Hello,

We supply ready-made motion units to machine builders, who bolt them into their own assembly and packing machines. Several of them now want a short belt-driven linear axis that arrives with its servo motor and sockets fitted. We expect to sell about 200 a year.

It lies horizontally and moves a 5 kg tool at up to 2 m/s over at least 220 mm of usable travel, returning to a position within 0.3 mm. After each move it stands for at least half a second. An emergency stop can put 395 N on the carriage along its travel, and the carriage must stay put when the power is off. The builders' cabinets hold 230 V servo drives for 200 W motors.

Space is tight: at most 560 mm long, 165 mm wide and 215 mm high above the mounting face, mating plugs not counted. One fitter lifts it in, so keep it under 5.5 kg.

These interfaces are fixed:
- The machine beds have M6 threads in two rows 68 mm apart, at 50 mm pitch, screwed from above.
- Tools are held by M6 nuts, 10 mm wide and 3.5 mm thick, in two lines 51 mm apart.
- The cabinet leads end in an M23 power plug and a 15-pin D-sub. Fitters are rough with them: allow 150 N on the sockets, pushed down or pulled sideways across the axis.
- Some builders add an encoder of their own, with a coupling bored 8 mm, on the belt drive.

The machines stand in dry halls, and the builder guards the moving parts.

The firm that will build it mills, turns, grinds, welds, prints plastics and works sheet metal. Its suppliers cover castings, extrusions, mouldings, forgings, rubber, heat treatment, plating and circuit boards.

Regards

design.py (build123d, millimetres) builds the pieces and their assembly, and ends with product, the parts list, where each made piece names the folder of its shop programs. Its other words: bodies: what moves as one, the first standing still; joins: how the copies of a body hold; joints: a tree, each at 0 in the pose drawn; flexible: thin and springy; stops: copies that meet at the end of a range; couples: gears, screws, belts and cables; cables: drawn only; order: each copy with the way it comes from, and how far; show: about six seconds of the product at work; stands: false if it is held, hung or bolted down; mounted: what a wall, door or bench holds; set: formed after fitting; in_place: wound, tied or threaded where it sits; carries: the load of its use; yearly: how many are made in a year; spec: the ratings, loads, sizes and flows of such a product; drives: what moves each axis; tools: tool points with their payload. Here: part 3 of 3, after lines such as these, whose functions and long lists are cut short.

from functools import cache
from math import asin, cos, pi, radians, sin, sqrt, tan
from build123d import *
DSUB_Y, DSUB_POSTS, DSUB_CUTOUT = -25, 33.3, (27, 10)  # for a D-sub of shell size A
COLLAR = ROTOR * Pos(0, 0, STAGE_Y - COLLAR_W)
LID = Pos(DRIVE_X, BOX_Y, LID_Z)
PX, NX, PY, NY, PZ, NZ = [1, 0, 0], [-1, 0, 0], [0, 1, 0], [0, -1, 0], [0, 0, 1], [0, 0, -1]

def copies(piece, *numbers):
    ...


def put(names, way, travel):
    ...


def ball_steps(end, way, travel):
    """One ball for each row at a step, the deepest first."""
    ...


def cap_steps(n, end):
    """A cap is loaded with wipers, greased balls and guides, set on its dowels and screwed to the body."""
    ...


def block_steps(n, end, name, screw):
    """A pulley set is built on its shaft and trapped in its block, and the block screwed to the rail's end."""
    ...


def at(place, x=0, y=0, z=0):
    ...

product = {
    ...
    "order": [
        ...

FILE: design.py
        put("Guide shaft-1", NY, 25), put("Guide shaft-2", PY, 25),
        put("Slot nut-1", NX, 80), put("Slot nut-2", PX, 80),
        {"group": "carriage", "steps": [
            {"put": ["Carriage body-1"]}, put(copies("Raceway pin", *range(1, 9)), PX, 75), put("Raceway pin-9", PX, 75), put("Gib-1", PX, 75),
            put(copies("Cap dowel", 1, 2), NX, 10), put(copies("Cap dowel", 3, 4), PX, 10), *cap_steps(1, -1), *ball_steps(0, PX, 80), *cap_steps(2, 1),
            put("Grease nipple-1", NX, 10), put("Grease nipple-2", PX, 10)]},
        put("@carriage", PX, 150),
        put(copies("Play screw", 1, 2), PY, 20), put("Label-1", NY, 5), put("Label-2", PY, 5),
        *block_steps(1, -1, "Idler", "Idler screw"), *block_steps(2, 1, "Drive", "Block screw"),
        # The belt is threaded through the open hatches, then clamped from above and drawn taut in the open trough, and the lock run under the carriage.
        {"group": "fixed end", "steps": [{"put": ["Belt clamp-1"]}, put("Fixed holder-1", PZ, 10), put(copies("Clamp screw", 1, 2), PZ, 12)]},
        {"group": "sliding end", "steps": [{"put": ["Belt clamp-2"]}, put("Sliding holder-1", PZ, 10), put(copies("Clamp screw", 3, 4), PZ, 12)]},
        {"group": "belt lock", "steps": [{"put": ["@sliding end"]}, put("Tension bolt-1", PX, 55), put("@fixed end", NX, 15)]},
        {"put": ["@belt lock"], "path": [[-115, 0, 0], [0, 0, 40]]},
        {"put": ["Main belt-1"], "in_place": "threaded"},
        put(copies("Holder screw", 1, 2, 3, 4), PZ, 20),
        put("Hatch-1", NX, 10), put(copies("Hatch screw", 1, 2, 3, 4), NX, 10), put("Hatch-2", PX, 10), put(copies("Hatch screw", 5, 6, 7, 8), PX, 10),

        {"put": ["Large pulley key-1"], "path": [[3, 0, 0], [0, 35, 0]]}, put("Motor plate-1", PY, 45), put(copies("Plate screw", 1, 2, 3, 4), PY, 30),
        {"group": "board", "steps": [{"put": ["Signal board-1"]}, put(["Signal plug-1", "Encoder plug-1", *copies("Switch plug", 1, 2)], PZ, 10)]},
        # The power socket comes with its O-ring on
        {"group": "lid", "steps": [{"put": ["Box lid-1"]}, put(["Power socket-1", "Signal socket-1"], NZ, 25), put(copies("Socket screw", 1, 2, 3, 4), PZ, 25),
                                   put(copies("Jack post", 1, 2), PZ, 10), put("Socket O-ring-1", PZ, 20)]},
        {"group": "box", "steps": [
            {"put": ["Box bracket-1"]}, put([*copies("Board standoff", 1, 2, 3, 4), "Earth stud-1"], NZ, 25), put("Earth lug-1", PZ, 15), put("Earth nut-1", PZ, 15),
            put("@board", PZ, 10), put(copies("Board screw", 1, 2, 3, 4), PZ, 10), put("Connector box-1", PZ, 40), put(copies("Box screw", 1, 2, 3, 4), NZ, 15),
            {"put": ["Plug clip-1"], "path": [[3, 0, 0], [0, 0, 30]]}]},
        # The motor comes with its rear cap and outlet screws in, and stands 3 mm lower while the short belt goes on
        {"group": "motor", "steps": [
            {"put": ["Servo motor-1", "Servo rotor-1"]}, put(copies("Rear cap screw", 1, 2, 3, 4), NY, 20), put(copies("Outlet screw", 1, 2, 3, 4), PX, 15),
            {"group": "pinion", "steps": [{"put": ["Motor pulley-1"]}, put("Clamp collar-1", NY, 15)]}, put("@pinion", PY, 30),
            put("Collar screw-1", list(COLLAR.y_axis.direction), 25), put("@box", PY, 115)]},
        put("@motor", NY, 110), put(copies("Flange nut", 1, 2), PY, 10), put(copies("Flange screw", 1, 2, 3, 4), NY, 120),
        put("Large pulley-1", PY, 35), put("Short belt-1", PY, 30),
        put(copies("Pulley flange", 1, 2), PY, 10), put(copies("Pulley screw", 1, 2), PY, 15),
        put(copies("Cover standoff", 1, 2, 3, 4), PY, 40), put("Cover-1", PY, 40), put(copies("Cover screw", 1, 2, 3, 4), PY, 12),

        *[step for n in (1, 2) for step in (
            {"group": f"switch {n}", "steps": [{"put": [f"Switch bracket-{n}"]}, put(f"Limit switch-{n}", PZ, 10), put(f"Switch screw-{n}", PZ, 15), put(f"Switch nut-{n}", NZ, 10)]},
            put(f"@switch {n}", PY, 30), put(copies("Bracket screw", 2 * n - 1, 2 * n), PY, 30))],
        put("Cable duct-1", PY, 30), put(copies("Tie mount", 1, 2), NX, 10), {"put": copies("Cable tie", 1, 2), "in_place": "tied"},
        # Each lead comes with its gland on; its plug passes the wall's hole and the lock nut, and is mated in the open box
        put(copies("Gland", 1, 2), PX, 15), {"put": copies("Gland nut", 1, 2), "path": [[-6, 0, 0], [0, 0, 40]]},
        put("Gland-3", PY, 15), {"put": ["Gland nut-3"], "path": [[0, -7, 0], [0, 0, 40]]},
        {"put": ["Power plug-1"], "path": [[10, 0, 0], [0, 0, 30]]}, put("@lid", PZ, 70), put(copies("Box screw", 5, 6, 7, 8), PZ, 15),
    ],

    "show": [{"move": {"travel": -225}, "seconds": 1.4}, {"move": {"travel": -150}, "seconds": 0.7}, {"move": {"travel": -75}, "seconds": 0.7},
             {"move": {"travel": 0}, "seconds": 0.7}, {"move": {"travel": -225}, "seconds": 1.2}, {"move": {"travel": 0}, "seconds": 1.3}],
    "carries": [{"on": ["Carriage body-1"], "newtons": 50}],
    # The machine that the rail is bolted to guards the open belt, the free stub and the carriage
    "stands": False,
    "mounted": ["Rail-1"],
    # The size is taken over the glands; the motor leads' loops reach about 548 mm
    "spec": {"grams": 4600, "size": [528, 147, 191], "volts": 230, "watts": 200,
             "loads": [{"on": "Box lid-1", "newtons": 150, "way": NZ, "at": at(LID, 0, DSUB_Y)}, {"on": "Box lid-1", "newtons": 150, "way": PY, "at": at(LID)},
                       {"joint": "travel", "newtons": 395}]},
}
